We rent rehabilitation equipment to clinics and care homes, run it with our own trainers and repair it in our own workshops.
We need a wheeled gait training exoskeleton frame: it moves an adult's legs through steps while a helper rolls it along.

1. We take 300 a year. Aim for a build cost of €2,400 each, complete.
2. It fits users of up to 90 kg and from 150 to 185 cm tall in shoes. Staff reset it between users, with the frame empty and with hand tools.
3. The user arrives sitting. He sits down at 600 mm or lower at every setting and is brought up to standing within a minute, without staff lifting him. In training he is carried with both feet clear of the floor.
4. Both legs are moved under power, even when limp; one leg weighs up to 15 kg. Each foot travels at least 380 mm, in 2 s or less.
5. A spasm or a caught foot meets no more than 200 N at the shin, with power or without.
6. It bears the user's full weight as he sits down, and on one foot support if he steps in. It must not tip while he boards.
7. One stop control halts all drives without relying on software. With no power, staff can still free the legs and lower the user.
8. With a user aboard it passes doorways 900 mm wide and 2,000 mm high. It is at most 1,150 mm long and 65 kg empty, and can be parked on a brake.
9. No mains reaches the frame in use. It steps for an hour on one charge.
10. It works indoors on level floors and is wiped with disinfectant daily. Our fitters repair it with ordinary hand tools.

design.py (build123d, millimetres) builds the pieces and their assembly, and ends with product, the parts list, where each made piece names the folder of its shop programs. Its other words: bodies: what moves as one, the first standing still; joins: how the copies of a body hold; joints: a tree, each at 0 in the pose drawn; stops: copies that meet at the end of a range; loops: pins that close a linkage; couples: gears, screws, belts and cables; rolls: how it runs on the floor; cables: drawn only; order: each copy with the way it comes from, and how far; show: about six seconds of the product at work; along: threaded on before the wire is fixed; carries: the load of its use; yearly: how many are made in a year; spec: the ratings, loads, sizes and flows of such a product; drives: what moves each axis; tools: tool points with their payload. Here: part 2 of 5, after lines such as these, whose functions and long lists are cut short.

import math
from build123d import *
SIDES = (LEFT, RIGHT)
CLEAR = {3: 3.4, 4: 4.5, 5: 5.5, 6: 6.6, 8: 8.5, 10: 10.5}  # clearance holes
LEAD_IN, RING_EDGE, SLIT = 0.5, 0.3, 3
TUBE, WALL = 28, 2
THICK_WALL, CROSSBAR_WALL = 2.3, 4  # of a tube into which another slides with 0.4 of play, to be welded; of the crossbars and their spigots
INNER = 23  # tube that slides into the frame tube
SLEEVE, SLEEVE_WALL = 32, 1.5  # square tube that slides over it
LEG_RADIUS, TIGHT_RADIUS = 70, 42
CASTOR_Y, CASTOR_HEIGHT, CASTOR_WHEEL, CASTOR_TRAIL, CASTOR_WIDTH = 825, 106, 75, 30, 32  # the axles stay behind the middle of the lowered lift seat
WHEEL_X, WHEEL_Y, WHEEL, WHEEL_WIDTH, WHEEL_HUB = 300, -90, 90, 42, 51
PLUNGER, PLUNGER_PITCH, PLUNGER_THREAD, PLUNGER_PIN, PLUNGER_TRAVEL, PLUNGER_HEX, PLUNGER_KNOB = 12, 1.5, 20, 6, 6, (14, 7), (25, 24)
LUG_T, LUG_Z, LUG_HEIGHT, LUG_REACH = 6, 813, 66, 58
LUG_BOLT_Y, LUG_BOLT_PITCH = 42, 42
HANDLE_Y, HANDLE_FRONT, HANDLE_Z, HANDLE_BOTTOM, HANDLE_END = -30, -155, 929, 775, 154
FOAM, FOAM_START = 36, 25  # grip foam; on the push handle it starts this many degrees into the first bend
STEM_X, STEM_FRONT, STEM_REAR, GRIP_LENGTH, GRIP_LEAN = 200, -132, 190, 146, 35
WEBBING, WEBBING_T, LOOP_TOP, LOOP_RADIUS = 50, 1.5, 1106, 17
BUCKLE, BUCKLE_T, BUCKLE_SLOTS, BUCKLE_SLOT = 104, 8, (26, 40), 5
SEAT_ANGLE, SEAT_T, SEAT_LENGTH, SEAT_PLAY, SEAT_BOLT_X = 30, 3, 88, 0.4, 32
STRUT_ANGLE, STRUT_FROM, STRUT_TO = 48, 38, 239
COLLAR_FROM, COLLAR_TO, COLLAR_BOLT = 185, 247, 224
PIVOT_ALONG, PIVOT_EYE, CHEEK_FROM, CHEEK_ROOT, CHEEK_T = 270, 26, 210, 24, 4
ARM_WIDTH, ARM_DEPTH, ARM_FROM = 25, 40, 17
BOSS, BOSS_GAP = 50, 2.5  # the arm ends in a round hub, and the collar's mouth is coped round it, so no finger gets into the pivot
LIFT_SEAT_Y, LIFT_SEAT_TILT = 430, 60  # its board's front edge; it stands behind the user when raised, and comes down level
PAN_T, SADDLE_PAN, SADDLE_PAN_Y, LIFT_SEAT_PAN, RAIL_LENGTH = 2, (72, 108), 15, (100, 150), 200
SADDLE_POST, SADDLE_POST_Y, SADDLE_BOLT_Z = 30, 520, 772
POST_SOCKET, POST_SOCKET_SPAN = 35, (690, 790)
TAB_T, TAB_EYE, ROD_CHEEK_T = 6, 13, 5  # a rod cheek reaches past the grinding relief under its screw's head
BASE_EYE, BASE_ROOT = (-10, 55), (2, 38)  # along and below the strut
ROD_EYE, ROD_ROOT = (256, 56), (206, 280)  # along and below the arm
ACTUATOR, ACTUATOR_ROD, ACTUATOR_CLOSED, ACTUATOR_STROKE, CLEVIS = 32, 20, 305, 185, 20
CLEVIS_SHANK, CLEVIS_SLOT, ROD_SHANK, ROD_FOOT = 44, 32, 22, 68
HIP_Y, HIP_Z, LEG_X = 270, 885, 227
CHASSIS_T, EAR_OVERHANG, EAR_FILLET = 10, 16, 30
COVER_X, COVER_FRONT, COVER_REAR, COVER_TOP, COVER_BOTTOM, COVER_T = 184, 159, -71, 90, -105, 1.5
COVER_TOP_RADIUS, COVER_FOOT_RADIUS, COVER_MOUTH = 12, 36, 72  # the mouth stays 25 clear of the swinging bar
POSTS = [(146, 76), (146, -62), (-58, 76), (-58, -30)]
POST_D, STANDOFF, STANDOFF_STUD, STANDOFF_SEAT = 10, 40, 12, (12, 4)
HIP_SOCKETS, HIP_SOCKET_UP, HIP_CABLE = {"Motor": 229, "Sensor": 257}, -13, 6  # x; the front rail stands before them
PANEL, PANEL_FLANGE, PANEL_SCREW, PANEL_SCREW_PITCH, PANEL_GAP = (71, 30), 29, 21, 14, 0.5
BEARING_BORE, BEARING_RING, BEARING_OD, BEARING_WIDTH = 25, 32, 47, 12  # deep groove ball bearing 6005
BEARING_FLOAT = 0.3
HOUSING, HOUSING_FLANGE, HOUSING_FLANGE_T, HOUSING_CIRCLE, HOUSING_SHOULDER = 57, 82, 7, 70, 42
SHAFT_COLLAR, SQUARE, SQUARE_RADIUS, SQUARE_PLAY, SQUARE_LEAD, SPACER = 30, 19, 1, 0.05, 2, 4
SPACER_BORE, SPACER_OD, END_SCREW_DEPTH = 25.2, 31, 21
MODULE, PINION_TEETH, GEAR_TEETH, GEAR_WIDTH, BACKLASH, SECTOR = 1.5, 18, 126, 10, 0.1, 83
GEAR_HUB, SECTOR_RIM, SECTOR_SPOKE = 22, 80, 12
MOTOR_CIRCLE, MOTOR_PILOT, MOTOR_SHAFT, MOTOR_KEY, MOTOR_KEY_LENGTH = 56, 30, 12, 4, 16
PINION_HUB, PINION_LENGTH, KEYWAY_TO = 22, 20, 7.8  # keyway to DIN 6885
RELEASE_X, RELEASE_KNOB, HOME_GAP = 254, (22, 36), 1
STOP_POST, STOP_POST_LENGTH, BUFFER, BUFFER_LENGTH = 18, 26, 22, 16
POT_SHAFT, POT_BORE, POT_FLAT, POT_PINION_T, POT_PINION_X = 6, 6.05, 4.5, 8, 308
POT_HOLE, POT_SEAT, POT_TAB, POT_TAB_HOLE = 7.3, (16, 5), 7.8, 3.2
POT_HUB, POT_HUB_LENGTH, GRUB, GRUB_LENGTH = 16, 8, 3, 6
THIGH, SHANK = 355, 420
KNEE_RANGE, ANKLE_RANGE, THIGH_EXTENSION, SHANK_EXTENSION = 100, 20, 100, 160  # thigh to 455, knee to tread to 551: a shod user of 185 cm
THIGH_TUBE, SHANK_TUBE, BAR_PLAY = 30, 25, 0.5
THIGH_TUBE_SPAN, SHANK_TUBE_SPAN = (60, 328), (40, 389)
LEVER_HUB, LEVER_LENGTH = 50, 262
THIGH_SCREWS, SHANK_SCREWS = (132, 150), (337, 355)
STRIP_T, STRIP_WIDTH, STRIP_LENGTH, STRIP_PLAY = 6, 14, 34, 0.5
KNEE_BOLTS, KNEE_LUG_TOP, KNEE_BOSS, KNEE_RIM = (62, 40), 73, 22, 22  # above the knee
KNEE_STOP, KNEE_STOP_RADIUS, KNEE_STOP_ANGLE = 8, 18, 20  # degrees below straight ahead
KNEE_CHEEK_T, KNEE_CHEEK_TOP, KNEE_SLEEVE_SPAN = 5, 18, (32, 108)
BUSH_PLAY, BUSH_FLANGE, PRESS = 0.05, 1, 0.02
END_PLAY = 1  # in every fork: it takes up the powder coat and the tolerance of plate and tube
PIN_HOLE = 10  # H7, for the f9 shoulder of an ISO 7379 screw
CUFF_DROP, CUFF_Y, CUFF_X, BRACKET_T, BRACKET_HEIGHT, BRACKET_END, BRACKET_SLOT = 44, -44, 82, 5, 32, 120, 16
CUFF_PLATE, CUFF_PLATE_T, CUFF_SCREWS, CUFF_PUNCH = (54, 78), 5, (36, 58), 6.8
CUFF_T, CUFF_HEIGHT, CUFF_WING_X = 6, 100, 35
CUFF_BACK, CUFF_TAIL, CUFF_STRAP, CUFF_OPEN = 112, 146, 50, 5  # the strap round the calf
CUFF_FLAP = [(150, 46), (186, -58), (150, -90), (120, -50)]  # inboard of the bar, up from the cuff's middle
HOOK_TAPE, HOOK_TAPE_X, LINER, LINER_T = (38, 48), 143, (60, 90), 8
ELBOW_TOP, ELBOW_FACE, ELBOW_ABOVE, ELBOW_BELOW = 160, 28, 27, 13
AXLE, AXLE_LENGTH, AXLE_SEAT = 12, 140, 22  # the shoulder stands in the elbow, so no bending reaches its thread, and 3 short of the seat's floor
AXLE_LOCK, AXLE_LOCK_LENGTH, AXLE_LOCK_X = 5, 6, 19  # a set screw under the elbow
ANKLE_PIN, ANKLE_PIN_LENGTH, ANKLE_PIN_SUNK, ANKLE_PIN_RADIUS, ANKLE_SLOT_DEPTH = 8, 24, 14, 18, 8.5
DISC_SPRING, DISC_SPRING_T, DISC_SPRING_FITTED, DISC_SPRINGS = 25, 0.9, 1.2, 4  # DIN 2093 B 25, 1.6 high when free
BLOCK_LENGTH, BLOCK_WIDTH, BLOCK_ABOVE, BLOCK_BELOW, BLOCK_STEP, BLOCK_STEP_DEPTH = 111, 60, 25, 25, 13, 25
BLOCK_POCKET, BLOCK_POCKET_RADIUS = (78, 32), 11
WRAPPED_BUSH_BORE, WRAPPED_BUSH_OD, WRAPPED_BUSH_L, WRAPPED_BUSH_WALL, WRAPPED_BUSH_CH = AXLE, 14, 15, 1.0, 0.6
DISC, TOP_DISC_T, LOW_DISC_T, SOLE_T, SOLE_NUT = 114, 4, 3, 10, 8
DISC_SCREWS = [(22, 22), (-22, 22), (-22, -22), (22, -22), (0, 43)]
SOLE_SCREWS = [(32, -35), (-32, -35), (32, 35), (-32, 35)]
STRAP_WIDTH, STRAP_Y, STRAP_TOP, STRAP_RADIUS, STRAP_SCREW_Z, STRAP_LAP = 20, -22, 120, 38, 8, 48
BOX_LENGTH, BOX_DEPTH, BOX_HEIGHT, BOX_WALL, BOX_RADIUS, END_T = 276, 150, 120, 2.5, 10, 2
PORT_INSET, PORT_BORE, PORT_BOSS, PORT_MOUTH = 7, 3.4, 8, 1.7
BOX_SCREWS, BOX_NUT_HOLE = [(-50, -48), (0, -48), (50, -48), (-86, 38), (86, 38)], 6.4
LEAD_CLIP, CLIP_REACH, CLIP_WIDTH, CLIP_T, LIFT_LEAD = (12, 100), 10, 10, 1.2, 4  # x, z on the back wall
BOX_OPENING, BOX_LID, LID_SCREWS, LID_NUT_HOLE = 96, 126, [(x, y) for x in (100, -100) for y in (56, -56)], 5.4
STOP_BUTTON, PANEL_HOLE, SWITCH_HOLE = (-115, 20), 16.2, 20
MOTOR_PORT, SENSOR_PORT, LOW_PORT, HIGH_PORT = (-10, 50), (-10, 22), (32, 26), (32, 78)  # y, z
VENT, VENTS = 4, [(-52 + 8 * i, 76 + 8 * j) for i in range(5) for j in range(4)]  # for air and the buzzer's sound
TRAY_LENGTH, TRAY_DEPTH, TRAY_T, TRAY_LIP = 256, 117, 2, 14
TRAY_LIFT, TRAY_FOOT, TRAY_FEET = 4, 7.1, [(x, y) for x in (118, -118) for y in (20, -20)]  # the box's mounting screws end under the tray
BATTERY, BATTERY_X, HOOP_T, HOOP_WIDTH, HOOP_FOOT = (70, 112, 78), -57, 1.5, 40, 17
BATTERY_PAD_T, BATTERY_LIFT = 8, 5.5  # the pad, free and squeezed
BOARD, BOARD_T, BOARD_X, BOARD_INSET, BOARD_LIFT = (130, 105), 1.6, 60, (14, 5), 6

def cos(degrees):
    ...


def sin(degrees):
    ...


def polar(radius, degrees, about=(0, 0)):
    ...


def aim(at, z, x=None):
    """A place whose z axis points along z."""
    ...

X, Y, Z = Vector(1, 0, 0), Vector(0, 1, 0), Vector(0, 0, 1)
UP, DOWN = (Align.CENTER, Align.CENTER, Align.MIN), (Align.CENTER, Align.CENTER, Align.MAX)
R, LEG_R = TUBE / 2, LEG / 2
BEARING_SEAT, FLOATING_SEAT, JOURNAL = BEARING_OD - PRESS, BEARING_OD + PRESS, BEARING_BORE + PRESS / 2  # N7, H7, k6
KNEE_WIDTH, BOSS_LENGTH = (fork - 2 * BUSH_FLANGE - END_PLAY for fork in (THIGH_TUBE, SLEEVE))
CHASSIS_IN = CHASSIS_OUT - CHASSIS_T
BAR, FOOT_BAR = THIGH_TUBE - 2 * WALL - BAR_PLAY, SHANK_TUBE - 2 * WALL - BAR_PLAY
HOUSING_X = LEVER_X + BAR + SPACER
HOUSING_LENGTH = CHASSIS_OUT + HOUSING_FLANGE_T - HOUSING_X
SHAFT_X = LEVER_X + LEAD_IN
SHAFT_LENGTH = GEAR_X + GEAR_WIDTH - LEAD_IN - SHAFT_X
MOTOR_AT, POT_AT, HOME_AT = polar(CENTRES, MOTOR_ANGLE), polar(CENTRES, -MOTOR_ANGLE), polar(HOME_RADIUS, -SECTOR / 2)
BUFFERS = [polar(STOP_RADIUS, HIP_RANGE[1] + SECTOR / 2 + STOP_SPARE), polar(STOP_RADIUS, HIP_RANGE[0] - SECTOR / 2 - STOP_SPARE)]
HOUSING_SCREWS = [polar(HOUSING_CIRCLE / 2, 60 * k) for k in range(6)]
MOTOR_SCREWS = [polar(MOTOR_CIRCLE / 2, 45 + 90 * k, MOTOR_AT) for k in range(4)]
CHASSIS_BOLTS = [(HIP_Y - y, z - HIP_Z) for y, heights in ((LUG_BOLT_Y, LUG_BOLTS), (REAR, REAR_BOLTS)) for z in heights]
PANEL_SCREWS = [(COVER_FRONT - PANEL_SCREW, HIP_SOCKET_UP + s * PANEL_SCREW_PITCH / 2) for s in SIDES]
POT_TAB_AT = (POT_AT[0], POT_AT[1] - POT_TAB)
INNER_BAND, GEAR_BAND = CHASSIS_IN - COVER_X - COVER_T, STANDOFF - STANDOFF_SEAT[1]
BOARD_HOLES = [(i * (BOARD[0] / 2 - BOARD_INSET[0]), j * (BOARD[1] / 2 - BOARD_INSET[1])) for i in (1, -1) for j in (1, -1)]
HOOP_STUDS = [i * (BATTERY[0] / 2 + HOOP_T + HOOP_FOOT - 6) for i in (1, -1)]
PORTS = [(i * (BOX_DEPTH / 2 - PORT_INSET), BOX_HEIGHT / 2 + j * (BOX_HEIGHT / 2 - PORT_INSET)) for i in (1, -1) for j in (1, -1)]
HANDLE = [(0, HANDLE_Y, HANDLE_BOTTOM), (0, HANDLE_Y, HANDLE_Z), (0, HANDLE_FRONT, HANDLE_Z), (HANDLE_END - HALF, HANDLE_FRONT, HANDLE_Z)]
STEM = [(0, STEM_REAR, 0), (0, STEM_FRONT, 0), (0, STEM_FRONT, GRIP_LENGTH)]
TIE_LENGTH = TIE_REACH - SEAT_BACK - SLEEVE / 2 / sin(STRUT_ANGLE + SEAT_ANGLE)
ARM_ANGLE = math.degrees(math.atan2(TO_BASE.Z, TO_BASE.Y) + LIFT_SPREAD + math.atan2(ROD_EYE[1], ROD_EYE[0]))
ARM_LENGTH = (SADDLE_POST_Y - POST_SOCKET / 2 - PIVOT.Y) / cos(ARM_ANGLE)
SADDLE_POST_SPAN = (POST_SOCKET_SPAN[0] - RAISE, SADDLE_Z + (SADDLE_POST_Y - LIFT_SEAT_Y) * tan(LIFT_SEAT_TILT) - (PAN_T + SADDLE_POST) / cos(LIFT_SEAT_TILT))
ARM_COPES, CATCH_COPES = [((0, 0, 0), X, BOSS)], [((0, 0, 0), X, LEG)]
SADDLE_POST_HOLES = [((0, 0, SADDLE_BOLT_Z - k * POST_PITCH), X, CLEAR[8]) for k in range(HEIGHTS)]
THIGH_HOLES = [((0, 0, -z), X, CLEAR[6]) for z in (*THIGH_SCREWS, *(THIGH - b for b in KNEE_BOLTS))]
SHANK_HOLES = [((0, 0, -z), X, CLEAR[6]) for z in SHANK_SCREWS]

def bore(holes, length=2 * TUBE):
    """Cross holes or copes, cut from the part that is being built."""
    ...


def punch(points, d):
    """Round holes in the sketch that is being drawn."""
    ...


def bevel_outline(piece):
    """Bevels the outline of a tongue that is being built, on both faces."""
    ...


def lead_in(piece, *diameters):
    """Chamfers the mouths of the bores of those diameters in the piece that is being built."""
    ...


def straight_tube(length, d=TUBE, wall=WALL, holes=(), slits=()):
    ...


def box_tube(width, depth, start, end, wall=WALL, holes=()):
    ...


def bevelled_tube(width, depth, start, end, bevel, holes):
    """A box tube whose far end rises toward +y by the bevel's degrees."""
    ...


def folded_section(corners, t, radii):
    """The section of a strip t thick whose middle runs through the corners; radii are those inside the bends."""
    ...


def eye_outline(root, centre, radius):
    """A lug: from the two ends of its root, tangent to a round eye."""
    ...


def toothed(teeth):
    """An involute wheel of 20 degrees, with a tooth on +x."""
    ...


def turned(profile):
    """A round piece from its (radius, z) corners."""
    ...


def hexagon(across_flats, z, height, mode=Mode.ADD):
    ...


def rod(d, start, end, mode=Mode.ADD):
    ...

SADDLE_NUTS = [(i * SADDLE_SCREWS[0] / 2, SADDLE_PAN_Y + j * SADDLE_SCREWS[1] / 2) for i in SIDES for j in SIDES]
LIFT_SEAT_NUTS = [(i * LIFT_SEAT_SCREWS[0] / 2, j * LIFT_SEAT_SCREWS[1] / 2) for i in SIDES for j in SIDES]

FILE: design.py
def make_saddle_tie():
    with BuildPart() as tie:
        add(straight_tube(TIE_LENGTH + R))
        split(bisect_by=Plane((0, 0, TIE_LENGTH), z_dir=(0, cos(STRUT_ANGLE + SEAT_ANGLE), sin(STRUT_ANGLE + SEAT_ANGLE))), keep=Keep.BOTTOM)
    return tie.part


def eye_plate(root, centre, radius, t):
    """A flat lug with a hole for a 10 mm shoulder screw."""
    with BuildPart() as plate:
        with BuildSketch():
            add(eye_outline(root, centre, radius))
            punch([centre], PIN_HOLE)
        extrude(amount=t / 2, both=True)
    return plate.part


def make_pivot_cheek():
    """It covers the side of the hub and of the gap before it; the collar's bolt passes through its root."""
    with BuildPart() as cheek:
        add(eye_plate([(s * CHEEK_ROOT / 2, CHEEK_FROM - PIVOT_ALONG) for s in SIDES], (0, 0), PIVOT_EYE, CHEEK_T))
        bore([((0, COLLAR_BOLT - PIVOT_ALONG, 0), Z, CLEAR[6])])
    return cheek.part


def make_base_tab():
    return eye_plate([(SLEEVE / 2, along) for along in BASE_ROOT], BASE_EYE[::-1], TAB_EYE, TAB_T)


def make_rod_cheek():
    return eye_plate([(0, along - ROD_EYE[0]) for along in ROD_ROOT], (ROD_EYE[1], 0), TAB_EYE, ROD_CHEEK_T)


def make_saddle_arm():
    return bevelled_tube(ARM_WIDTH, ARM_DEPTH, ARM_FROM, ARM_LENGTH, -ARM_ANGLE, ARM_COPES)


def make_post_socket():
    return box_tube(POST_SOCKET, POST_SOCKET, *POST_SOCKET_SPAN, holes=SADDLE_POST_HOLES[:1])


def make_saddle_post():
    """It is set to the same hole as the upper frame, so the saddle keeps its place under the hip axis."""
    return bevelled_tube(SADDLE_POST, SADDLE_POST, *SADDLE_POST_SPAN, LIFT_SEAT_TILT, SADDLE_POST_HOLES)


def make_saddle_rail():
    """Two, mitred together, carry the saddle and the lift seat."""
    return bevelled_tube(SADDLE_POST, SADDLE_POST, -RAIL_LENGTH, 0, LIFT_SEAT_TILT / 2, ())


def ring(inside, outside, length):
    a, b, c = inside / 2, outside / 2, RING_EDGE
    return turned([(a + c, 0), (b, 0), (b, length - c), (b - c, length), (a + c, length), (a, length - c), (a, c)])


def make_arm_boss():
    return ring(12, BOSS, BOSS_LENGTH)  # 12 H7 for two flanged bushes


def pan(size, y, screws):
    with BuildPart() as plate:
        with BuildSketch():
            with Locations((0, y)):
                RectangleRounded(*size, 12)
            punch(screws, CLEAR[6])
        extrude(amount=PAN_T)
    return plate.part


def make_saddle_pan():
    return pan(SADDLE_PAN, SADDLE_PAN_Y, SADDLE_NUTS)


def make_lift_seat_pan():
    return pan(LIFT_SEAT_PAN, 0, LIFT_SEAT_NUTS)


# ================================================================ hip drive
# Handed pieces are drawn for the left side, on the hip axis, with x from the chassis's inboard face.
SIDE_VIEW = Plane((0, 0, 0), x_dir=-Y, z_dir=-X)  # sketch x forward, sketch y up, extruded inboard
PILOT_PLAY = 0.05


def chassis_blank():
    """The plate as it is cut: an ear reaches the front lug, and a tall one lies on the rear post."""
    front, front_top = HIP_Y - LUG_BOLT_Y + EAR_OVERHANG, LUG_Z - HIP_Z + LUG_HEIGHT / 2
    rear, rear_foot = (size - EAR_OVERHANG for size in CHASSIS_BOLTS[-1])
    corners = {(front, COVER_BOTTOM): 6, (front, front_top): 6, (COVER_FRONT, front_top): EAR_FILLET, (COVER_FRONT, COVER_TOP): COVER_TOP_RADIUS + COVER_T,
               (rear, COVER_TOP): 6, (rear, rear_foot): 6, (COVER_REAR, rear_foot): 8, (COVER_REAR, COVER_BOTTOM): COVER_FOOT_RADIUS + COVER_T}
    with BuildSketch() as blank:
        Polygon(*corners, align=None)
        for corner, radius in corners.items():
            fillet(blank.vertices().sort_by_distance((*corner, 0))[0], radius)
        punch(CHASSIS_BOLTS, CLEAR[8])
    return blank.sketch


CHASSIS_BORES = [((0, 0), HOUSING + PILOT_PLAY), (MOTOR_AT, MOTOR_PILOT + PILOT_PLAY)]
CHASSIS_DRILLED = [(MOTOR_SCREWS, CLEAR[6]), (POSTS, CLEAR[4]), ([HOME_AT], CLEAR[8]), ([POT_AT], POT_HOLE), ([POT_TAB_AT], POT_TAB_HOLE)]
CHASSIS_TAPPED = [(HOUSING_SCREWS, 5), (BUFFERS, 8), (PANEL_SCREWS, 4)]
CHASSIS_SEATS = [(place, *STANDOFF_SEAT) for place in POSTS] + [(POT_AT, *POT_SEAT)]  # sunk in the outboard face


def make_left_chassis():
    with BuildPart() as chassis:
        with BuildSketch(SIDE_VIEW):
            add(chassis_blank())
            for places, d in [([place], d) for place, d in CHASSIS_BORES] + CHASSIS_DRILLED + CHASSIS_TAPPED:
                punch(places, d)
        extrude(amount=-CHASSIS_T)
        for (u, v), d, depth in CHASSIS_SEATS:
            bore([((CHASSIS_T, -u, v), X, d)], 2 * depth)
    return chassis.part


def make_right_chassis():
    return mirror(make_left_chassis(), Plane.YZ)


def make_stop_post():
    return straight_tube(STOP_POST_LENGTH, STOP_POST, (STOP_POST - CLEAR[8]) / 2)


def make_socket_panel():
    """It carries the drive's two sockets and stays on the chassis when the cover comes off; turned over it serves the right side."""
    with BuildPart() as panel:
        with BuildSketch():
            add(folded_section([(-PANEL[0], END_T / 2), (-END_T / 2, END_T / 2), (-END_T / 2, PANEL_FLANGE)], END_T, [END_T]))
        extrude(amount=PANEL[1] / 2, both=True)
        bore([((x - CHASSIS_IN, 0, 0), Y, PANEL_HOLE) for x in HIP_SOCKETS.values()], 4 * END_T)  # GX16 sockets
        bore([((0, PANEL_SCREW, s * PANEL_SCREW_PITCH / 2), X, CLEAR[4]) for s in SIDES], 4 * END_T)
    return panel.part


def band_section(mouth, closed):
    """A band from its mouth in the underside, up the front, over the top and down the rear; a closed one comes back to a seam."""
    front, rear, top, low = COVER_FRONT - COVER_T / 2, COVER_REAR + COVER_T / 2, COVER_TOP - COVER_T / 2, COVER_BOTTOM + COVER_T / 2
    radii = [COVER_FOOT_RADIUS, COVER_TOP_RADIUS, COVER_TOP_RADIUS]
    if closed:
        return folded_section([(mouth, low), (front, low), (front, top), (rear, top), (rear, low), (mouth - 0.5, low)], COVER_T, radii + [COVER_FOOT_RADIUS])
    return folded_section([(mouth, low), (front, low), (front, top), (rear, top), (rear, low + COVER_FOOT_RADIUS + COVER_T)], COVER_T, radii)


def make_left_cover_band():
    """The notch round the socket panel is open toward the chassis, so the cover draws off with the cables in place."""
    with BuildPart() as band:
        with BuildSketch(SIDE_VIEW):
            add(band_section(COVER_MOUTH, closed=False))
        extrude(amount=INNER_BAND)
        with Locations((0, -COVER_FRONT, HIP_SOCKET_UP)):
            Box(2 * (PANEL[0] + PANEL_GAP), 4 * COVER_T, PANEL[1] + 2 * PANEL_GAP, mode=Mode.SUBTRACT)
        bore([((RELEASE_X - CHASSIS_IN, -MOTOR_AT[0], COVER_TOP), Z, 12)], 10)
    return band.part


def make_right_cover_band():
    return mirror(make_left_cover_band(), Plane.YZ)


def make_gear_band():
    with BuildPart() as band:
        with BuildSketch():
            add(band_section((COVER_FRONT + COVER_REAR) / 2, closed=True))
        extrude(amount=GEAR_BAND)
    return band.part


def make_cover_lid():
    with BuildPart() as lid:
        with BuildSketch() as outline:
            with Locations((COVER_REAR, COVER_BOTTOM)):
                Rectangle(COVER_FRONT - COVER_REAR, COVER_TOP - COVER_BOTTOM, align=(Align.MIN, Align.MIN))
            fillet(outline.vertices().group_by(Axis.Y)[-1], COVER_TOP_RADIUS + COVER_T)
            fillet(outline.vertices().group_by(Axis.Y)[0], COVER_FOOT_RADIUS + COVER_T)
            punch(POSTS, CLEAR[4])
        extrude(amount=COVER_T)
    return lid.part


POST_THREAD = 11


def make_cover_post():
    with BuildPart() as post:
        rod(POST_D, 0, INNER_BAND)
        rod(4, 0, POST_THREAD, Mode.SUBTRACT)
        rod(4, INNER_BAND - POST_THREAD, INNER_BAND, Mode.SUBTRACT)
    return post.part


def make_bearing_housing():
    """The outboard 6005 bearing is pressed into an N7 seat; the inboard one floats in an H7 seat, just clear of the shoulder."""
    seat, loose, shoulder, body, flange = BEARING_SEAT / 2, FLOATING_SEAT / 2, HOUSING_SHOULDER / 2, HOUSING / 2, HOUSING_FLANGE / 2
    end, step, deep, c = HOUSING_LENGTH, HOUSING_LENGTH - HOUSING_FLANGE_T, BEARING_WIDTH + BEARING_FLOAT, LEAD_IN
    with BuildPart() as housing:
        add(turned([(loose + c, 0), (body - 1, 0), (body, 1), (body, step), (flange, step), (flange, end - c), (flange - c, end), (seat + c, end), (seat, end - c),
                    (seat, end - BEARING_WIDTH), (shoulder, end - BEARING_WIDTH), (shoulder, deep), (loose, deep), (loose, c)]))
        bore([((u, v, end), Z, CLEAR[5]) for u, v in HOUSING_SCREWS], 2 * HOUSING_FLANGE_T + 2)
    return housing.part


SHAFT_COLLAR_SPAN = (HOUSING_X + BEARING_WIDTH - SHAFT_X, HOUSING_X + HOUSING_LENGTH - BEARING_WIDTH - SHAFT_X)
SHAFT_SQUARES = (BAR, GEAR_WIDTH)


def make_hip_shaft():
    """Two k6 journals; a square at each end, led in by a cone, takes the lever and the sector."""
    journal, collar, tip, c = JOURNAL / 2, SHAFT_COLLAR / 2, SQUARE / 2 - LEAD_IN, SQUARE_LEAD
    a, b = SHAFT_COLLAR_SPAN
    with BuildPart() as shaft:
        add(turned([(0, 0), (tip, 0), (journal, c), (journal, a), (collar, a), (collar, b), (journal, b), (journal, SHAFT_LENGTH - c), (tip, SHAFT_LENGTH), (0, SHAFT_LENGTH)]))
        for start, length in ((0, SHAFT_SQUARES[0]), (SHAFT_LENGTH - SHAFT_SQUARES[1], SHAFT_SQUARES[1])):
            with BuildSketch(Plane.XY.offset(start)):
                Rectangle(SHAFT_COLLAR, SHAFT_COLLAR)
                Rectangle(SQUARE - SQUARE_PLAY, SQUARE - SQUARE_PLAY, mode=Mode.SUBTRACT)
            extrude(amount=length, mode=Mode.SUBTRACT)
        rod(8, 0, END_SCREW_DEPTH, Mode.SUBTRACT)
        rod(8, SHAFT_LENGTH - END_SCREW_DEPTH, SHAFT_LENGTH, Mode.SUBTRACT)
    return shaft.part


def make_hip_spacer():
    return ring(SPACER_BORE, SPACER_OD, SPACER)


def wedge(radius, inset):
    """The sector's angle about +x, out to a radius, with its two sides moved in by inset."""
    half = SECTOR / 2 - math.degrees(math.asin(inset / radius))
    with BuildSketch() as outline:
        with BuildLine():
            Polyline(polar(radius, half), (inset / sin(SECTOR / 2), 0), polar(radius, -half))
            ThreePointArc(polar(radius, -half), (radius, 0), polar(radius, half))
        make_face()
    return outline.sketch


def sector_blank():
    """The sector before its teeth are cut: a rim on two spokes, which meet the buffers."""
    with BuildSketch() as window:
        add(wedge(SECTOR_RIM, SECTOR_SPOKE))
        fillet(window.vertices().sort_by(Axis.X)[0], GEAR_HUB - 4)
        fillet([window.vertices().sort_by(Axis.Y)[k] for k in (0, -1)], 8)
    with BuildSketch() as blank:
        add(wedge(MODULE * (GEAR_TEETH / 2 + 1), 0))
        Circle(GEAR_HUB)
        fillet([v for v in blank.vertices() if math.hypot(v.X, v.Y) < GEAR_HUB + 1], 8)
        add(window.sketch, mode=Mode.SUBTRACT)
    return blank.sketch


def make_hip_sector():
    with BuildPart() as sector:
        with BuildSketch():
            add(sector_blank())
            add(toothed(GEAR_TEETH), mode=Mode.INTERSECT)
            RectangleRounded(SQUARE, SQUARE, SQUARE_RADIUS, mode=Mode.SUBTRACT)
        extrude(amount=GEAR_WIDTH)
    return sector.part


def make_hip_pinion():
    with BuildPart() as pinion:
        with BuildSketch(Plane.XY.offset(PINION_LENGTH - GEAR_WIDTH)):
            add(toothed(PINION_TEETH))
        extrude(amount=GEAR_WIDTH)
        rod(PINION_HUB, 0, PINION_LENGTH - GEAR_WIDTH)
        with BuildSketch():
            Circle(MOTOR_SHAFT / 2)
            Rectangle(KEYWAY_TO, MOTOR_KEY, align=(Align.MIN, Align.CENTER))
        extrude(amount=PINION_LENGTH, mode=Mode.SUBTRACT)
    return pinion.part


def d_shaft(d):
    """The sensor's shaft, or with a larger d the bore that slips onto it."""
    with BuildSketch() as section:
        Circle(d / 2)
        split(bisect_by=Plane.YZ.offset(POT_FLAT - POT_SHAFT + d / 2), keep=Keep.BOTTOM)
    return section.sketch


def make_sensor_pinion():
    """A set screw in its hub bears on the flat of the sensor's shaft."""
    with BuildPart() as pinion:
        with BuildSketch():
            add(toothed(PINION_TEETH))
        extrude(amount=POT_PINION_T)
        rod(POT_HUB, -POT_HUB_LENGTH, 0)
        with BuildSketch(Plane.XY.offset(POT_PINION_T)):
            add(d_shaft(POT_BORE))
        extrude(amount=-POT_PINION_T - POT_HUB_LENGTH, mode=Mode.SUBTRACT)
        bore([((POT_HUB / 2, 0, -POT_HUB_LENGTH / 2), X, GRUB)], POT_HUB)
    return pinion.part


# ================================================================ leg bars: the joint above is the origin, the bar hangs along -z
def slide_slot(screws, travel):
    """The slot in which a bar's two clamp screws run, as (middle, length) along the bar."""
    ends = (screws[0] + min(travel, 0), screws[1] + max(travel, 0))
    return sum(ends) / 2, ends[1] - ends[0] + 6 + 0.05


LEVER_SLOT, ELBOW_SLOT, SLOT_WIDTH = slide_slot(THIGH_SCREWS, THIGH_EXTENSION), slide_slot(SHANK_SCREWS, -SHANK_EXTENSION), 7


def make_hip_lever():
    """Drawn lying: the hip axis is z, the bar runs along -y."""
    with BuildPart() as lever:
        with BuildSketch() as outline:
            Circle(LEVER_HUB / 2)
            Rectangle(BAR, LEVER_LENGTH, align=(Align.CENTER, Align.MAX))
            chamfer(outline.vertices().group_by(Axis.Y)[0], 2)
            fillet([v for v in outline.vertices() if -LEVER_HUB < v.Y < 0], 20)
            RectangleRounded(SQUARE, SQUARE, SQUARE_RADIUS, mode=Mode.SUBTRACT)
            with Locations((0, -LEVER_SLOT[0])):
                SlotOverall(LEVER_SLOT[1], SLOT_WIDTH, rotation=90, mode=Mode.SUBTRACT)
        extrude(amount=BAR)
        bevel_outline(lever)
    return lever.part


def leg_tube(size, span, holes, screws):
    """A window in its +x wall, which faces outboard, locates the nut strip."""
    with BuildPart() as tube:
        add(box_tube(size, size, -span[1], -span[0], holes=holes))
        with BuildSketch(Plane((0, 0, -sum(screws) / 2), x_dir=Z, z_dir=X)):
            SlotOverall(STRIP_LENGTH + STRIP_PLAY, STRIP_WIDTH + STRIP_PLAY)
        extrude(amount=size, mode=Mode.SUBTRACT)
    return tube.part


def make_thigh_tube():
    return leg_tube(THIGH_TUBE, THIGH_TUBE_SPAN, THIGH_HOLES, THIGH_SCREWS)


STRIP_HOLES = [(0, s * (THIGH_SCREWS[1] - THIGH_SCREWS[0]) / 2) for s in SIDES]


def make_nut_strip():
    with BuildPart() as strip:
        with BuildSketch():
            SlotOverall(STRIP_LENGTH, STRIP_WIDTH, rotation=90)
            punch(STRIP_HOLES, 6)
        extrude(amount=STRIP_T)
    return strip.part


def make_knee_lug():
    """Drawn lying: the knee axis is z, +y is up the thigh, +x is forward. The stop pin runs in the notch round the eye."""
    first, last = -KNEE_STOP_ANGLE, -KNEE_STOP_ANGLE - KNEE_RANGE
    with BuildPart() as piece:
        with BuildSketch() as outline:
            Circle(KNEE_RIM)
            Rectangle(BAR, KNEE_LUG_TOP, align=(Align.CENTER, Align.MIN))
            chamfer(outline.vertices().group_by(Axis.Y)[-1], 2)
            fillet([v for v in outline.vertices() if 5 < v.Y < KNEE_RIM], 8)
            SlotArc(Edge.make_three_point_arc(*(polar(KNEE_STOP_RADIUS, a) for a in (first, (first + last) / 2, last))), KNEE_STOP + 0.2, mode=Mode.SUBTRACT)
            with Locations(*[Location(polar(KNEE_STOP_RADIUS, a), a) for a in (first, last)]):
                Rectangle(KNEE_STOP, KNEE_STOP + 0.2, align=(Align.MIN, Align.CENTER), mode=Mode.SUBTRACT)
            punch([(0, b) for b in KNEE_BOLTS], CLEAR[6])
        extrude(amount=BAR / 2, both=True)
        bevel_outline(piece)
        rod(KNEE_BOSS, -KNEE_WIDTH / 2, KNEE_WIDTH / 2)
        rod(12, -KNEE_WIDTH, KNEE_WIDTH, Mode.SUBTRACT)  # H7 for two flanged bushes
        lead_in(piece, 12)
    return piece.part


KNEE_PIN_AT = polar(KNEE_STOP_RADIUS, -KNEE_STOP_ANGLE)


def make_knee_cheek():
    """Drawn like the knee lug."""
    nose, back, low = KNEE_PIN_AT[0] + 9, -THIGH_TUBE / 2 - 3, -KNEE_SLEEVE_SPAN[1] + 3
    with BuildPart() as cheek:
        with BuildSketch() as outline:
            Polygon((back, KNEE_CHEEK_TOP), (back, low), (-back, low), (-back, -KNEE_SLEEVE_SPAN[0]), (nose, -KNEE_CHEEK_TOP), (nose, KNEE_CHEEK_TOP), align=None)
            fillet(outline.vertices().group_by(Axis.Y)[-1], KNEE_CHEEK_TOP - 1)
            fillet([v for v in outline.vertices() if v.Y < -KNEE_CHEEK_TOP + 1], 4)
            punch([(0, 0)], PIN_HOLE)
            punch([KNEE_PIN_AT], KNEE_STOP - PRESS)
        extrude(amount=KNEE_CHEEK_T / 2, both=True)
        lead_in(cheek, PIN_HOLE, KNEE_STOP - PRESS)
    return cheek.part


def make_knee_sleeve():
    return box_tube(THIGH_TUBE, THIGH_TUBE, -KNEE_SLEEVE_SPAN[1], -KNEE_SLEEVE_SPAN[0], THICK_WALL)


def make_shank_tube():
    return leg_tube(SHANK_TUBE, SHANK_TUBE_SPAN, SHANK_HOLES, SHANK_SCREWS)


def make_cuff_bracket():
    """For the left leg, about the shank's axis; turned over it serves the right."""
    side, front = -THIGH_TUBE / 2 - KNEE_CHEEK_T - BRACKET_T / 2, CUFF_Y - BRACKET_T / 2
    with BuildPart() as bracket:
        with BuildSketch():
            add(folded_section([(side, 10), (side, front), (-BRACKET_END, front)], BRACKET_T, [BRACKET_T]))
        extrude(amount=BRACKET_HEIGHT / 2, both=True)
        fillet(bracket.edges().filter_by(Axis.Y).group_by(Axis.X)[0], 5)
        with BuildSketch(Plane.XZ.offset(-CUFF_Y)):
            with Locations((-CUFF_X - BRACKET_SLOT / 2, 0)):
                SlotCenterToCenter(BRACKET_SLOT, CLEAR[5])
        extrude(amount=BRACKET_T, mode=Mode.SUBTRACT)
    return bracket.part


CUFF_HOLES = [(i * CUFF_SCREWS[0] / 2, j * CUFF_SCREWS[1] / 2) for i in SIDES for j in SIDES]


def make_cuff_plate():
    with BuildPart() as plate:
        with BuildSketch():
            RectangleRounded(*CUFF_PLATE, 8)
            punch(CUFF_HOLES, CLEAR[5])
            punch([(0, 0)], 5)
        extrude(amount=CUFF_PLATE_T)
    return plate.part


def make_left_cuff():
    """Padded loop fabric, 500 from tip to tip: its strap goes round a calf of up to 430, and the flap folds over it with its hook tape."""
    front, wing = CUFF_Y + CUFF_PLATE_T + CUFF_T / 2, -CUFF_WING_X - CUFF_T / 2
    root = -CUFF_FLAP[-1][0]
    with BuildPart() as cuff:
        with BuildSketch():
            add(folded_section([(root, front), (wing, front), (wing, CUFF_BACK), (-CUFF_TAIL, CUFF_BACK), (-CUFF_TAIL, front + CUFF_T / 2 + CUFF_OPEN)], CUFF_T, [9, 40, 40]))
        extrude(amount=CUFF_HEIGHT / 2, both=True)
        with Locations((0, front + 30, CUFF_STRAP - CUFF_HEIGHT / 2), (root, front + CUFF_T, CUFF_STRAP - CUFF_HEIGHT / 2)):
            Box(2 * CUFF_TAIL, 2 * CUFF_BACK, CUFF_HEIGHT, align=(Align.MAX, Align.MIN, Align.MIN), mode=Mode.SUBTRACT)
        with BuildSketch(Plane.XZ.offset(-front)) as flap:
            Polygon((root, CUFF_HEIGHT / 2), *[(-x, z) for x, z in CUFF_FLAP], align=None)
            fillet([v for v in flap.vertices() if v.X < root - 1], 6)
        extrude(amount=CUFF_T / 2, both=True)
        bore([((x - CUFF_X, front, z), Y, CUFF_PUNCH) for x, z in CUFF_HOLES + [(0, 0)]], 2 * CUFF_T)
    return cuff.part


def make_right_cuff():
    return mirror(make_left_cuff(), Plane.YZ)


def patch(size, t):
    with BuildPart() as piece:
        with BuildSketch():
            RectangleRounded(*size, 6)
        extrude(amount=t)
    return piece.part


def make_hook_tape():
    return patch(HOOK_TAPE, WEBBING_T)


def make_cuff_liner():
    """It lies between the shin and the heads of the sleeve nuts."""
    return patch(LINER, LINER_T)


ELBOW_THROUGH = ELBOW_FACE + SHANK_TUBE / 2


def make_foot_elbow():
    """Drawn lying: the origin is on the shank's axis at the foot axle's height, +x is inboard and +y up."""
    wall, top, heel = SHANK_TUBE / 2 - WALL, SHANK - ELBOW_TOP, -SHANK_TUBE / 2
    with BuildPart() as elbow:
        with BuildSketch() as outline:
            Polygon((wall, top), (wall - FOOT_BAR, top), (wall - FOOT_BAR, ELBOW_ABOVE + 2), (heel, ELBOW_ABOVE - 6), (heel, 2 - ELBOW_BELOW),
                    (ELBOW_FACE, -ELBOW_BELOW), (ELBOW_FACE, ELBOW_ABOVE), (wall, ELBOW_ABOVE), align=None)
            chamfer(outline.vertices().group_by(Axis.Y)[-1], 2)
            fillet([v for v in outline.vertices() if v.Y < 2 * ELBOW_ABOVE], 3.5)
        extrude(amount=FOOT_BAR / 2, both=True)
        bevel_outline(elbow)
        with BuildSketch(Plane.YZ):
            with Locations((SHANK - ELBOW_SLOT[0], 0)):
                SlotOverall(ELBOW_SLOT[1], SLOT_WIDTH)
        extrude(amount=wall + 1, both=True, mode=Mode.SUBTRACT)
        bore([((ELBOW_FACE, 0, 0), X, 10)], 2 * ELBOW_THROUGH + 2)  # tapped M10
        bore([((ELBOW_FACE, 0, 0), X, AXLE)], 2 * AXLE_SEAT)  # seat of the axle's shoulder
        bore([((AXLE_LOCK_X, -ELBOW_BELOW, 0), Y, AXLE_LOCK)], 2 * ELBOW_BELOW)  # tapped M5
        bore([((ELBOW_FACE, ANKLE_PIN_RADIUS, 0), X, ANKLE_PIN - PRESS)], 2 * ANKLE_PIN_SUNK)
        chamfer(elbow.faces().sort_by(Axis.X)[-1].inner_wires().edges(), LEAD_IN)
    return elbow.part


STRAP_THREAD = 12


def ankle_slot():
    with BuildSketch() as slot:
        SlotArc(Edge.make_three_point_arc(*(polar(ANKLE_PIN_RADIUS, 90 + k * ANKLE_RANGE) for k in (-1, 0, 1))), ANKLE_PIN + 0.3)
    return slot.sketch

def make_pedal_block():
    """A frame between the two discs. The axle is x; both ends are alike, so it serves either foot."""
    with BuildPart() as block:
        with BuildSketch(Plane.YZ):
            with Locations((0, (BLOCK_ABOVE - BLOCK_BELOW) / 2)):
                Rectangle(BLOCK_WIDTH, BLOCK_ABOVE + BLOCK_BELOW)
            punch([(0, 0)], WRAPPED_BUSH_OD)  # H7 for two bushes
        extrude(amount=BLOCK_LENGTH / 2, both=True)
        lead_in(block, WRAPPED_BUSH_OD)
        with BuildSketch():
            RectangleRounded(*BLOCK_POCKET, BLOCK_POCKET_RADIUS)
        extrude(amount=BLOCK_WIDTH, both=True, mode=Mode.SUBTRACT)
        for s in SIDES:
            with BuildSketch(Plane.YZ.offset(s * BLOCK_LENGTH / 2)):
                add(ankle_slot())
            extrude(amount=-s * ANKLE_SLOT_DEPTH, mode=Mode.SUBTRACT)
            with Locations((s * BLOCK_LENGTH / 2, 0, -BLOCK_STEP)):
                Box(2 * BLOCK_STEP_DEPTH, BLOCK_WIDTH, BLOCK_BELOW, align=DOWN, mode=Mode.SUBTRACT)
            bore([((s * BLOCK_LENGTH / 2, STRAP_Y, STRAP_SCREW_Z), X, 4)], 2 * STRAP_THREAD)
        bore([((x, y, 0), Z, CLEAR[5]) for x, y in DISC_SCREWS[:4]], 3 * BLOCK_BELOW)
    return block.part


COUNTERSINK = 11.2  # ISO 10642 M5


def make_foot_disc():
    with BuildPart() as disc:
        rod(DISC, 0, TOP_DISC_T)
        with Locations(*[(x, y, TOP_DISC_T) for x, y in DISC_SCREWS]):
            CounterSinkHole(CLEAR[5] / 2, COUNTERSINK / 2, counter_sink_angle=90)
    return disc.part


def make_lower_disc():
    with BuildPart() as disc:
        with BuildSketch():
            Circle(DISC / 2)
            punch(DISC_SCREWS, CLEAR[5])
            punch(SOLE_SCREWS, CLEAR[4])
        extrude(amount=LOW_DISC_T)
    return disc.part


def make_sole():
    with BuildPart() as sole:
        with BuildSketch():
            Circle(DISC / 2)
            punch(DISC_SCREWS, 12)
            punch(SOLE_SCREWS, 7.5)
        extrude(amount=SOLE_T)
    return sole.part


def strap_half(corners, radii):
    """Webbing that is screwed to the +x end of the pedal block, and runs on through the corners."""
    side = (BLOCK_LENGTH + WEBBING_T) / 2
    with BuildPart() as strap:
        with BuildSketch(Plane.XZ):
            add(folded_section([(side, STRAP_SCREW_Z - 14), (side, corners[0][1]), *corners], WEBBING_T, radii))
        extrude(amount=STRAP_WIDTH / 2, both=True)
        bore([((side, 0, STRAP_SCREW_Z), X, CLEAR[4])], 2 * WEBBING_T)
    return strap.part


def make_hook_strap():
    """The inner half, with its hooks outward; it ends on top of the instep."""
    return strap_half([(STRAP_RADIUS - BLOCK_LENGTH / 2, STRAP_TOP - WEBBING_T)], [STRAP_RADIUS])


def make_foot_strap():
    """The outer half, with its loops inward: it is pulled tight over the shoe and pressed onto the hook strap."""
    far = -BLOCK_LENGTH / 2 - 1.5 * WEBBING_T
    return strap_half([(far, STRAP_TOP), (far, STRAP_TOP - STRAP_LAP)], [STRAP_RADIUS, STRAP_RADIUS + WEBBING_T])


# ================================================================ control box
def box_outline(inset):
    with BuildSketch() as outline:
        with Locations((0, BOX_HEIGHT / 2)):
            RectangleRounded(BOX_DEPTH - 2 * inset, BOX_HEIGHT - 2 * inset, BOX_RADIUS - inset)
    return outline.sketch


def box_section():
    """An extrusion, open along its top, with an open screw port in each corner."""
    with BuildSketch() as section:
        add(box_outline(0))
        add(box_outline(BOX_WALL), mode=Mode.SUBTRACT)
        with Locations((0, BOX_HEIGHT)):
            Rectangle(BOX_OPENING, 4 * BOX_WALL, mode=Mode.SUBTRACT)
        for y, z in PORTS:
            inward = math.degrees(math.atan2(math.copysign(1, BOX_HEIGHT / 2 - z), math.copysign(1, -y)))
            with Locations(Location((y, z), inward)):
                Circle(PORT_BOSS / 2)
                Rectangle(PORT_BOSS / 2 + 1, PORT_BOSS, align=(Align.MAX, Align.CENTER))
                Circle(PORT_BORE / 2, mode=Mode.SUBTRACT)
                Rectangle(PORT_BOSS, PORT_MOUTH, align=(Align.MIN, Align.CENTER), mode=Mode.SUBTRACT)
    return section.sketch


CASE_HOLES = [((x, y, 0), Z, d) for places, d in ((BOX_SCREWS, BOX_NUT_HOLE), (TRAY_FEET, CLEAR[4])) for x, y in places]
CASE_HOLES += [((x, y, BOX_HEIGHT), -Z, LID_NUT_HOLE) for x, y in LID_SCREWS] + [((LEAD_CLIP[0], BOX_DEPTH / 2, LEAD_CLIP[1]), -Y, LID_NUT_HOLE)]


def make_box_case():
    with BuildPart() as case:
        with BuildSketch(Plane.YZ):
            add(box_section())
        extrude(amount=BOX_LENGTH / 2, both=True)
        bore(CASE_HOLES, 4 * BOX_WALL)
    return case.part


def make_box_lid():
    """Under it every plug on the board, and the fuse, can be reached."""
    with BuildPart() as lid:
        with BuildSketch():
            RectangleRounded(BOX_LENGTH + 2 * END_T, BOX_LID, 3)
            punch(LID_SCREWS, CLEAR[4])
            punch([STOP_BUTTON], PANEL_HOLE)
        extrude(amount=END_T)
    return lid.part


def end_plate(low_hole):
    with BuildPart() as plate:
        with BuildSketch():
            add(box_outline(0))
            punch(PORTS, CLEAR[4])
            punch([MOTOR_PORT, SENSOR_PORT, HIGH_PORT], PANEL_HOLE)  # GX16 sockets
            punch([LOW_PORT], low_hole)
            punch(VENTS, VENT)
        extrude(amount=END_T / 2, both=True)
    return plate.part


def make_left_end_plate():
    return end_plate(PANEL_HOLE)


def make_right_end_plate():
    return end_plate(SWITCH_HOLE)


def make_tray():
    """Its lips keep the battery in place, and it has no hole under the cells."""
    lip = (TRAY_DEPTH - TRAY_T) / 2
    with BuildPart() as tray:
        with BuildSketch(Plane.YZ):
            add(folded_section([(-lip, TRAY_LIP), (-lip, TRAY_T / 2), (lip, TRAY_T / 2), (lip, TRAY_LIP)], TRAY_T, [TRAY_T] * 2))
        extrude(amount=TRAY_LENGTH / 2, both=True)
        with BuildSketch():
            for points, d in ((TRAY_FEET, TRAY_FOOT), ([(BOARD_X + x, y) for x, y in BOARD_HOLES], 4.2), ([(BATTERY_X + x, 0) for x in HOOP_STUDS], 4)):  # self-clinching standoffs and studs
                with Locations(*points):
                    Circle(d / 2)
        extrude(amount=TRAY_T, mode=Mode.SUBTRACT)
    return tray.part


def make_battery_pad():
    with BuildPart() as pad:
        with BuildSketch():
            RectangleRounded(BATTERY[0] - 2, BATTERY[1] - 4, 3)
        extrude(amount=BATTERY_PAD_T)
    return pad.part


def make_battery_hoop():
    side, top, low = (BATTERY[0] + HOOP_T) / 2, BATTERY_LIFT + BATTERY[2] + HOOP_T / 2, HOOP_T / 2
    end = side + HOOP_T / 2 + HOOP_FOOT
    with BuildPart() as hoop:
        with BuildSketch(Plane.XZ):
            add(folded_section([(-end, low), (-side, low), (-side, top), (side, top), (side, low), (end, low)], HOOP_T, [HOOP_T] * 4))
        extrude(amount=HOOP_WIDTH / 2, both=True)
        bore([((x, 0, 0), Z, CLEAR[4]) for x in HOOP_STUDS], 4 * HOOP_T)
    return hoop.part


def make_control_board():
    with BuildPart() as board:
        with BuildSketch():
            Rectangle(*BOARD)
            punch(BOARD_HOLES, 3.2)
        extrude(amount=BOARD_T)
    return board.part


# ================================================================ standard parts
BUTTON_HEAD = {3: (5.7, 1.65, 2), 4: (7.6, 2.2, 2.5), 5: (9.5, 2.75, 3), 6: (10.5, 3.3, 4), 8: (14, 4.4, 5), 10: (17.5, 5.5, 6)}  # across, high, key
NUT = {4: (7, 3.2, 5), 5: (8, 4.7, 6.2), 6: (10, 5.2, 7), 8: (13, 6.8, 9.2), 10: (16, 8.4, 11.4)}  # across flats, high, with its insert
LARGE_WASHER = {4: (4.3, 12, 1), 5: (5.3, 15, 1), 6: (6.4, 18, 1.6), 8: (8.4, 24, 2)}  # ISO 7093: bore, across, thick
PLUG_RIBS, PLUG_GRIP = (-3, -6, -9), 0.08
SHOULDER_SCREW = {10: (8, 13, 16, 7, 5), 12: (10, 16, 18, 9, 6)}  # ISO 7379: thread, its length, head across, head high, key


def make_button_screw(d, length):
    head, high, key = BUTTON_HEAD[d]
    with BuildPart() as screw:
        add(turned([(0, -length), (0.42 * d, -length), (d / 2, 0.1 * d - length), (d / 2, 0), (head / 2, 0), (head / 2, 0.15 * high), (0.45 * head, 0.4 * high), (0.35 * head, 0.72 * high), (0.2 * head, high), (0, high)]))
        hexagon(key, 0.4 * high, high, Mode.SUBTRACT)
    return screw.part


def make_countersunk_screw(length):
    with BuildPart() as screw:
        add(turned([(0, -length), (2.5, -length), (2.5, 2.5 - COUNTERSINK / 2), (COUNTERSINK / 2, 0), (0, 0)]))
        hexagon(3, -2, 2, Mode.SUBTRACT)
    return screw.part


def make_tapping_screw(d, length):
    return turned([(0, -length), (0.1 * d, -length), (d / 2, 0.8 * d - length), (d / 2, 0), (0.95 * d, 0), (0.95 * d, 0.48 * d), (0.62 * d, 0.83 * d), (0, 0.83 * d)])


def make_lock_nut(d):
    flats, high, overall = NUT[d]
    with BuildPart() as nut:
        hexagon(flats, 0, high)
        rod(0.9 * flats, high, overall)
        rod(d, 0, 2 * high, Mode.SUBTRACT)
    return nut.part


def make_dome_nut(d):
    flats = NUT[d][0]
    with BuildPart() as nut:
        hexagon(flats, 0, 0.8 * d)
        rod(0.95 * flats, 0, 2 * d)
        fillet(nut.edges().group_by(Axis.Z)[-1], 0.45 * flats)
        rod(d, 0, 1.3 * d, Mode.SUBTRACT)
    return nut.part


def make_washer(inside, outside, t):
    return straight_tube(t, outside, (outside - inside) / 2)


def make_disc_spring():
    """Drawn as it sits, pressed 0.4 flatter than it is free; its outer edge stands on z = 0."""
    inner, outer = AXLE / 2 + 0.1, DISC_SPRING / 2
    return turned([(outer, 0), (outer, DISC_SPRING_T), (inner, DISC_SPRING_FITTED), (inner, DISC_SPRING_FITTED - DISC_SPRING_T)])


def make_pin(d, length):
    return turned([(0, 0), (0.4 * d, 0), (d / 2, 0.1 * d), (d / 2, length - 0.1 * d), (0.4 * d, length), (0, length)])


def make_set_screw(d, length):
    with BuildPart() as screw:
        add(turned([(0, -length), (0.38 * d, -length), (d / 2, 0.12 * d - length), (d / 2, 0), (0, 0)]))
        hexagon(d / 2, -0.78 * d, d, Mode.SUBTRACT)
    return screw.part


def make_stud(d, length):
    return turned([(0, 0), (d / 2, 0), (d / 2, length - 0.5), (d / 2 - 0.45, length), (0, length)])


def make_shoulder_screw(d, length):
    """The shoulder's end is the origin."""
    thread, reach, head, high, key = SHOULDER_SCREW[d]
    with BuildPart() as screw:
        rod(thread, -reach, 0)
        rod(d - 0.04, 0, length)
        rod(head, length, length + high)
        chamfer(screw.edges().group_by(Axis.Z)[-1], 0.6)
        hexagon(key, length + 0.4 * high, high, Mode.SUBTRACT)
    return screw.part


def make_flanged_bush(d, length):
    """Drawn as it sits: it is sold oversize for an H7 seat"""
    a, b, flange = (d + BUSH_PLAY) / 2, d / 2 + 1, d / 2 + 4
    return turned([(a, BUSH_FLANGE - length), (b - 0.4, BUSH_FLANGE - length), (b, BUSH_FLANGE + 0.7 - length), (b, 0), (flange, 0), (flange, BUSH_FLANGE), (a, BUSH_FLANGE)])


def make_wrapped_bush_bush():
    lead = WRAPPED_BUSH_CH * math.tan(math.radians(20))
    with BuildPart() as bush:
        Cylinder(WRAPPED_BUSH_OD / 2, WRAPPED_BUSH_L, align=(Align.CENTER, Align.CENTER, Align.MIN))
        chamfer(bush.edges().filter_by(GeomType.CIRCLE), WRAPPED_BUSH_CH, lead, reference=bush.faces().filter_by(GeomType.CYLINDER)[0])
        Cylinder(WRAPPED_BUSH_BORE / 2, 3 * WRAPPED_BUSH_L, mode=Mode.SUBTRACT)
        chamfer(bush.edges().filter_by(GeomType.CIRCLE).filter_by(lambda e: abs(e.radius - WRAPPED_BUSH_BORE / 2) < 0.01), 0.2 * WRAPPED_BUSH_WALL)
        with Locations((0, -WRAPPED_BUSH_OD / 2, 0)):
            Box(0.1 + 0.008 * WRAPPED_BUSH_OD, WRAPPED_BUSH_OD, 3 * WRAPPED_BUSH_L, mode=Mode.SUBTRACT)  # the joint
    return bush.part


def make_inner_ring():
    return make_washer(BEARING_BORE, BEARING_RING, BEARING_WIDTH)


def make_outer_ring():
    return make_washer(BEARING_RING + 0.1, BEARING_OD, BEARING_WIDTH)


def make_key():
    with BuildPart() as key:
        with BuildSketch():
            SlotOverall(MOTOR_KEY_LENGTH, MOTOR_KEY)
        extrude(amount=MOTOR_KEY)
    return key.part


def make_tee_nut():
    with BuildPart() as nut:
        rod(19, 0, 1.3)
        rod(7.7, -7.7, 0)
        rod(6, -8, 2, Mode.SUBTRACT)
    return nut.part


def make_sleeve_nut(d, length):
    """A flat-headed sleeve nut for soft goods: the head's underside is the origin."""
    with BuildPart() as nut:
        rod(3 * d, 0, 0.8)
        rod(d + 2, -length, 0)
        rod(d, -length, 1, Mode.SUBTRACT)
    return nut.part


def make_tube_plug(d):
    """Its three ribs grip the tube's bore."""
    with BuildPart() as plug:
        rod(d, 0, 3)
        fillet(plug.edges().group_by(Axis.Z)[-1], 1.5)
        rod(d - 2 * WALL - 1.5, -10, 0)
        for z in PLUG_RIBS:
            rod(d - 2 * WALL + PLUG_GRIP, z, z + 0.8)
        rod(d - 2 * WALL - 5, -10, 0, Mode.SUBTRACT)
    return plug.part


def make_square_plug():
    inside = SADDLE_POST - 2 * WALL
    with BuildPart() as plug:
        with BuildSketch():
            RectangleRounded(SADDLE_POST, SADDLE_POST, 2 * WALL)
        extrude(amount=3)
        Box(inside - 1.5, inside - 1.5, 10, align=DOWN)
        for z in PLUG_RIBS:
            with BuildSketch(Plane.XY.offset(z)):
                RectangleRounded(inside + PLUG_GRIP, inside + PLUG_GRIP, WALL + PLUG_GRIP / 2)
            extrude(amount=0.8)
        Box(inside - 5, inside - 5, 10, align=DOWN, mode=Mode.SUBTRACT)
    return plug.part


def make_lead_clip():
    """A P-clip; its screw is the z axis, and the lead runs along y."""
    eye = LIFT_LEAD / 2 + CLIP_T
    with BuildPart() as clip:
        with BuildSketch(Plane.XZ):
            with Locations((-CLIP_REACH, 0)):
                Rectangle(CLIP_REACH + CLIP_WIDTH / 2, 2 * CLIP_T, align=(Align.MIN, Align.MIN))
            with Locations((-CLIP_REACH, eye)):
                Circle(eye)
            punch([(-CLIP_REACH, eye)], LIFT_LEAD)
        extrude(amount=CLIP_WIDTH / 2, both=True)
        rod(CLEAR[4], 0, eye, Mode.SUBTRACT)
    return clip.part


def make_standoff():
    with BuildPart() as standoff:
        hexagon(8, 0, STANDOFF)
        rod(4, -STANDOFF_STUD, 0)
        rod(4, STANDOFF - 10, STANDOFF, Mode.SUBTRACT)
    return standoff.part


def make_clinch_nut(d, shank, body):
    return turned([(d / 2, -0.9), (shank / 2, -0.9), (shank / 2, 0), (body / 2, 0), (body / 2, 2), (d / 2, 2)])


def make_knob(d, high, stud, length):
    """A lobed knob on a threaded stud; the hub's face is the origin."""
    with BuildPart() as knob:
        with BuildSketch(Plane.XY.offset(high / 2)):
            Circle(d / 2)
            punch([polar(0.66 * d, 60 * k) for k in range(6)], 0.45 * d)
        extrude(amount=high / 2)
        rod(0.45 * d, 0, high / 2)
        rod(stud, -length, 0)
    return knob.part


# ================================================================ bought units
def make_wheel_tyre():
    with BuildPart() as tyre:
        rod(WHEEL, -WHEEL_WIDTH / 2, WHEEL_WIDTH / 2)
        fillet(tyre.edges().filter_by(GeomType.CIRCLE), 5)
        rod(WHEEL - 30, -WHEEL_WIDTH, WHEEL_WIDTH, Mode.SUBTRACT)
    return tyre.part


def make_wheel_centre():
    rim, w = WHEEL / 2 - 15, WHEEL_WIDTH / 2
    half = [(8.05, w + 2), (16, w + 2), (17, 6), (rim - 4, 6), (rim - 3, w), (rim, w)]
    return turned(half + [(r, -z) for r, z in reversed(half)])


def make_wheel_bearings():
    """The inner rings and the spacer between them, which the axle bolt clamps."""
    with BuildPart() as bearings:
        rod(16, -WHEEL_HUB / 2, WHEEL_HUB / 2)
        rod(10.1, -WHEEL_HUB, WHEEL_HUB, Mode.SUBTRACT)
    return bearings.part


CASTOR_AXLE, CASTOR_CAP, CASTOR_CAP_X = (0, CASTOR_TRAIL, CASTOR_WHEEL / 2 - CASTOR_HEIGHT), 24, 25


def make_castor_head():
    return turned([(0, 25), (6, 25), (6, 0), (20, 0), (26, -3), (27, -6), (6, -6), (6, -14), (0, -14)])


def make_castor_hood():
    with BuildPart() as hood:
        for z, y, across, along in ((-6.2, 1, 31, 32), (-26, 11, 33, 41), (-54, 25, 31, 38), (-82, CASTOR_TRAIL, 25, 16)):
            with BuildSketch(Plane.XY.offset(z)):
                with Locations((0, y)):
                    Ellipse(across, along)
        loft()
        with Locations(aim(CASTOR_AXLE, X)):
            Cylinder(CASTOR_WHEEL / 2 + 4, CASTOR_WIDTH + 4, mode=Mode.SUBTRACT)
            Cylinder(4, CASTOR_WIDTH + 8)
        bore([((s * (CASTOR_CAP_X + 5), *CASTOR_AXLE[1:]), X, CASTOR_CAP) for s in SIDES], 10)
        rod(12.1, -14.2, 0, Mode.SUBTRACT)
        with Locations(Location((0, 60, -17), (-10, 0, 0))):  # brake pedal
            Box(30, 34, 4)
    return hood.part


def make_castor_cap():
    with BuildPart() as cap:
        rod(CASTOR_CAP - 0.2, 0, 4)
        fillet(cap.edges().group_by(Axis.Z)[-1], 2)
    return cap.part


def make_castor_wheel():
    with BuildPart() as wheel:
        rod(CASTOR_WHEEL, -CASTOR_WIDTH / 2, CASTOR_WIDTH / 2)
        fillet(wheel.edges().filter_by(GeomType.CIRCLE), 8)
        rod(20, -CASTOR_WIDTH / 2 - 1.8, CASTOR_WIDTH / 2 + 1.8)
        rod(8.1, -CASTOR_WIDTH, CASTOR_WIDTH, Mode.SUBTRACT)
    return wheel.part


def foam_sleeve(path, d):
    with BuildPart() as foam:
        with BuildSketch(Plane(path @ 0, z_dir=path % 0)):
            Circle(FOAM / 2)
            Circle(d / 2, mode=Mode.SUBTRACT)
        sweep(path=path)
    return foam.part


def tube_line(corners, start):
    """A bent tube's centre line, from start mm on."""
    with BuildLine() as line:
        FilletPolyline(*corners, radius=TIGHT_RADIUS)
    wire = line.wire()
    return wire.trim(start / wire.length, 1)


def make_grip_foam():
    return foam_sleeve(tube_line(STEM, STEM_REAR - STEM_FRONT - TIGHT_RADIUS - 2), INNER)


def make_left_handle_foam():
    return foam_sleeve(tube_line(HANDLE, HANDLE_Z - HANDLE_BOTTOM - TIGHT_RADIUS * (1 - math.radians(FOAM_START))), TUBE)


def make_right_handle_foam():
    return mirror(make_left_handle_foam(), Plane.YZ)


def make_buckle():
    """It parts in the middle; each half has a locking bar between two slots, and an end bar that pinches the tail."""
    with BuildPart() as buckle:
        with BuildSketch():
            RectangleRounded(BUCKLE, WEBBING + 10, 6)
            with Locations((0, WEBBING / 2 + 5), (0, -WEBBING / 2 - 5)):  # release bays
                SlotOverall(24, 10, mode=Mode.SUBTRACT)
            with Locations(*[(s * x, 0) for s in SIDES for x in BUCKLE_SLOTS]):
                Rectangle(BUCKLE_SLOT, WEBBING + 1, mode=Mode.SUBTRACT)
        extrude(amount=BUCKLE_T)
    return buckle.part


def make_plunger_body():
    with BuildPart() as body:
        rod(PLUNGER, -PLUNGER_THREAD, 0)
        chamfer(body.edges().group_by(Axis.Z)[0], 0.6 * PLUNGER_PITCH)
        hexagon(PLUNGER_HEX[0], 0, PLUNGER_HEX[1])
        rod(PLUNGER_PIN + 0.06, -PLUNGER_THREAD, PLUNGER_THREAD, Mode.SUBTRACT)
    return body.part


def make_plunger_pin():
    """Its spring, inside the body, pushes it out."""
    tip, low, (across, high) = -PLUNGER_THREAD - PLUNGER_TRAVEL, PLUNGER_HEX[1] + 0.3, PLUNGER_KNOB
    pin, knob = PLUNGER_PIN / 2, across / 2
    return turned([(0, tip), (pin - LEAD_IN, tip), (pin, tip + LEAD_IN), (pin, low), (0.6 * knob, low), (0.6 * knob, low + 0.35 * high), (knob, low + 0.6 * high),
                   (knob, low + 0.75 * high), (0.6 * knob, low + high), (0, low + high)])


def actuator_eye(shank, width):
    """An eye about the origin, with its pin along x; its shank ends at that z."""
    with BuildPart() as eye:
        with BuildSketch(Plane.YZ):
            Circle(CLEVIS / 2)
            with Locations((0, shank / 2)):
                Rectangle(CLEVIS, abs(shank))
            punch([(0, 0)], PIN_HOLE + BUSH_PLAY)
        extrude(amount=width / 2, both=True)
    return eye.part


def make_actuator_clevis():
    with BuildPart() as clevis:
        add(actuator_eye(CLEVIS_SHANK, CLEVIS))
        Box(TAB_T + END_PLAY, 2 * CLEVIS, 2 * CLEVIS_SLOT, mode=Mode.SUBTRACT)
    return clevis.part
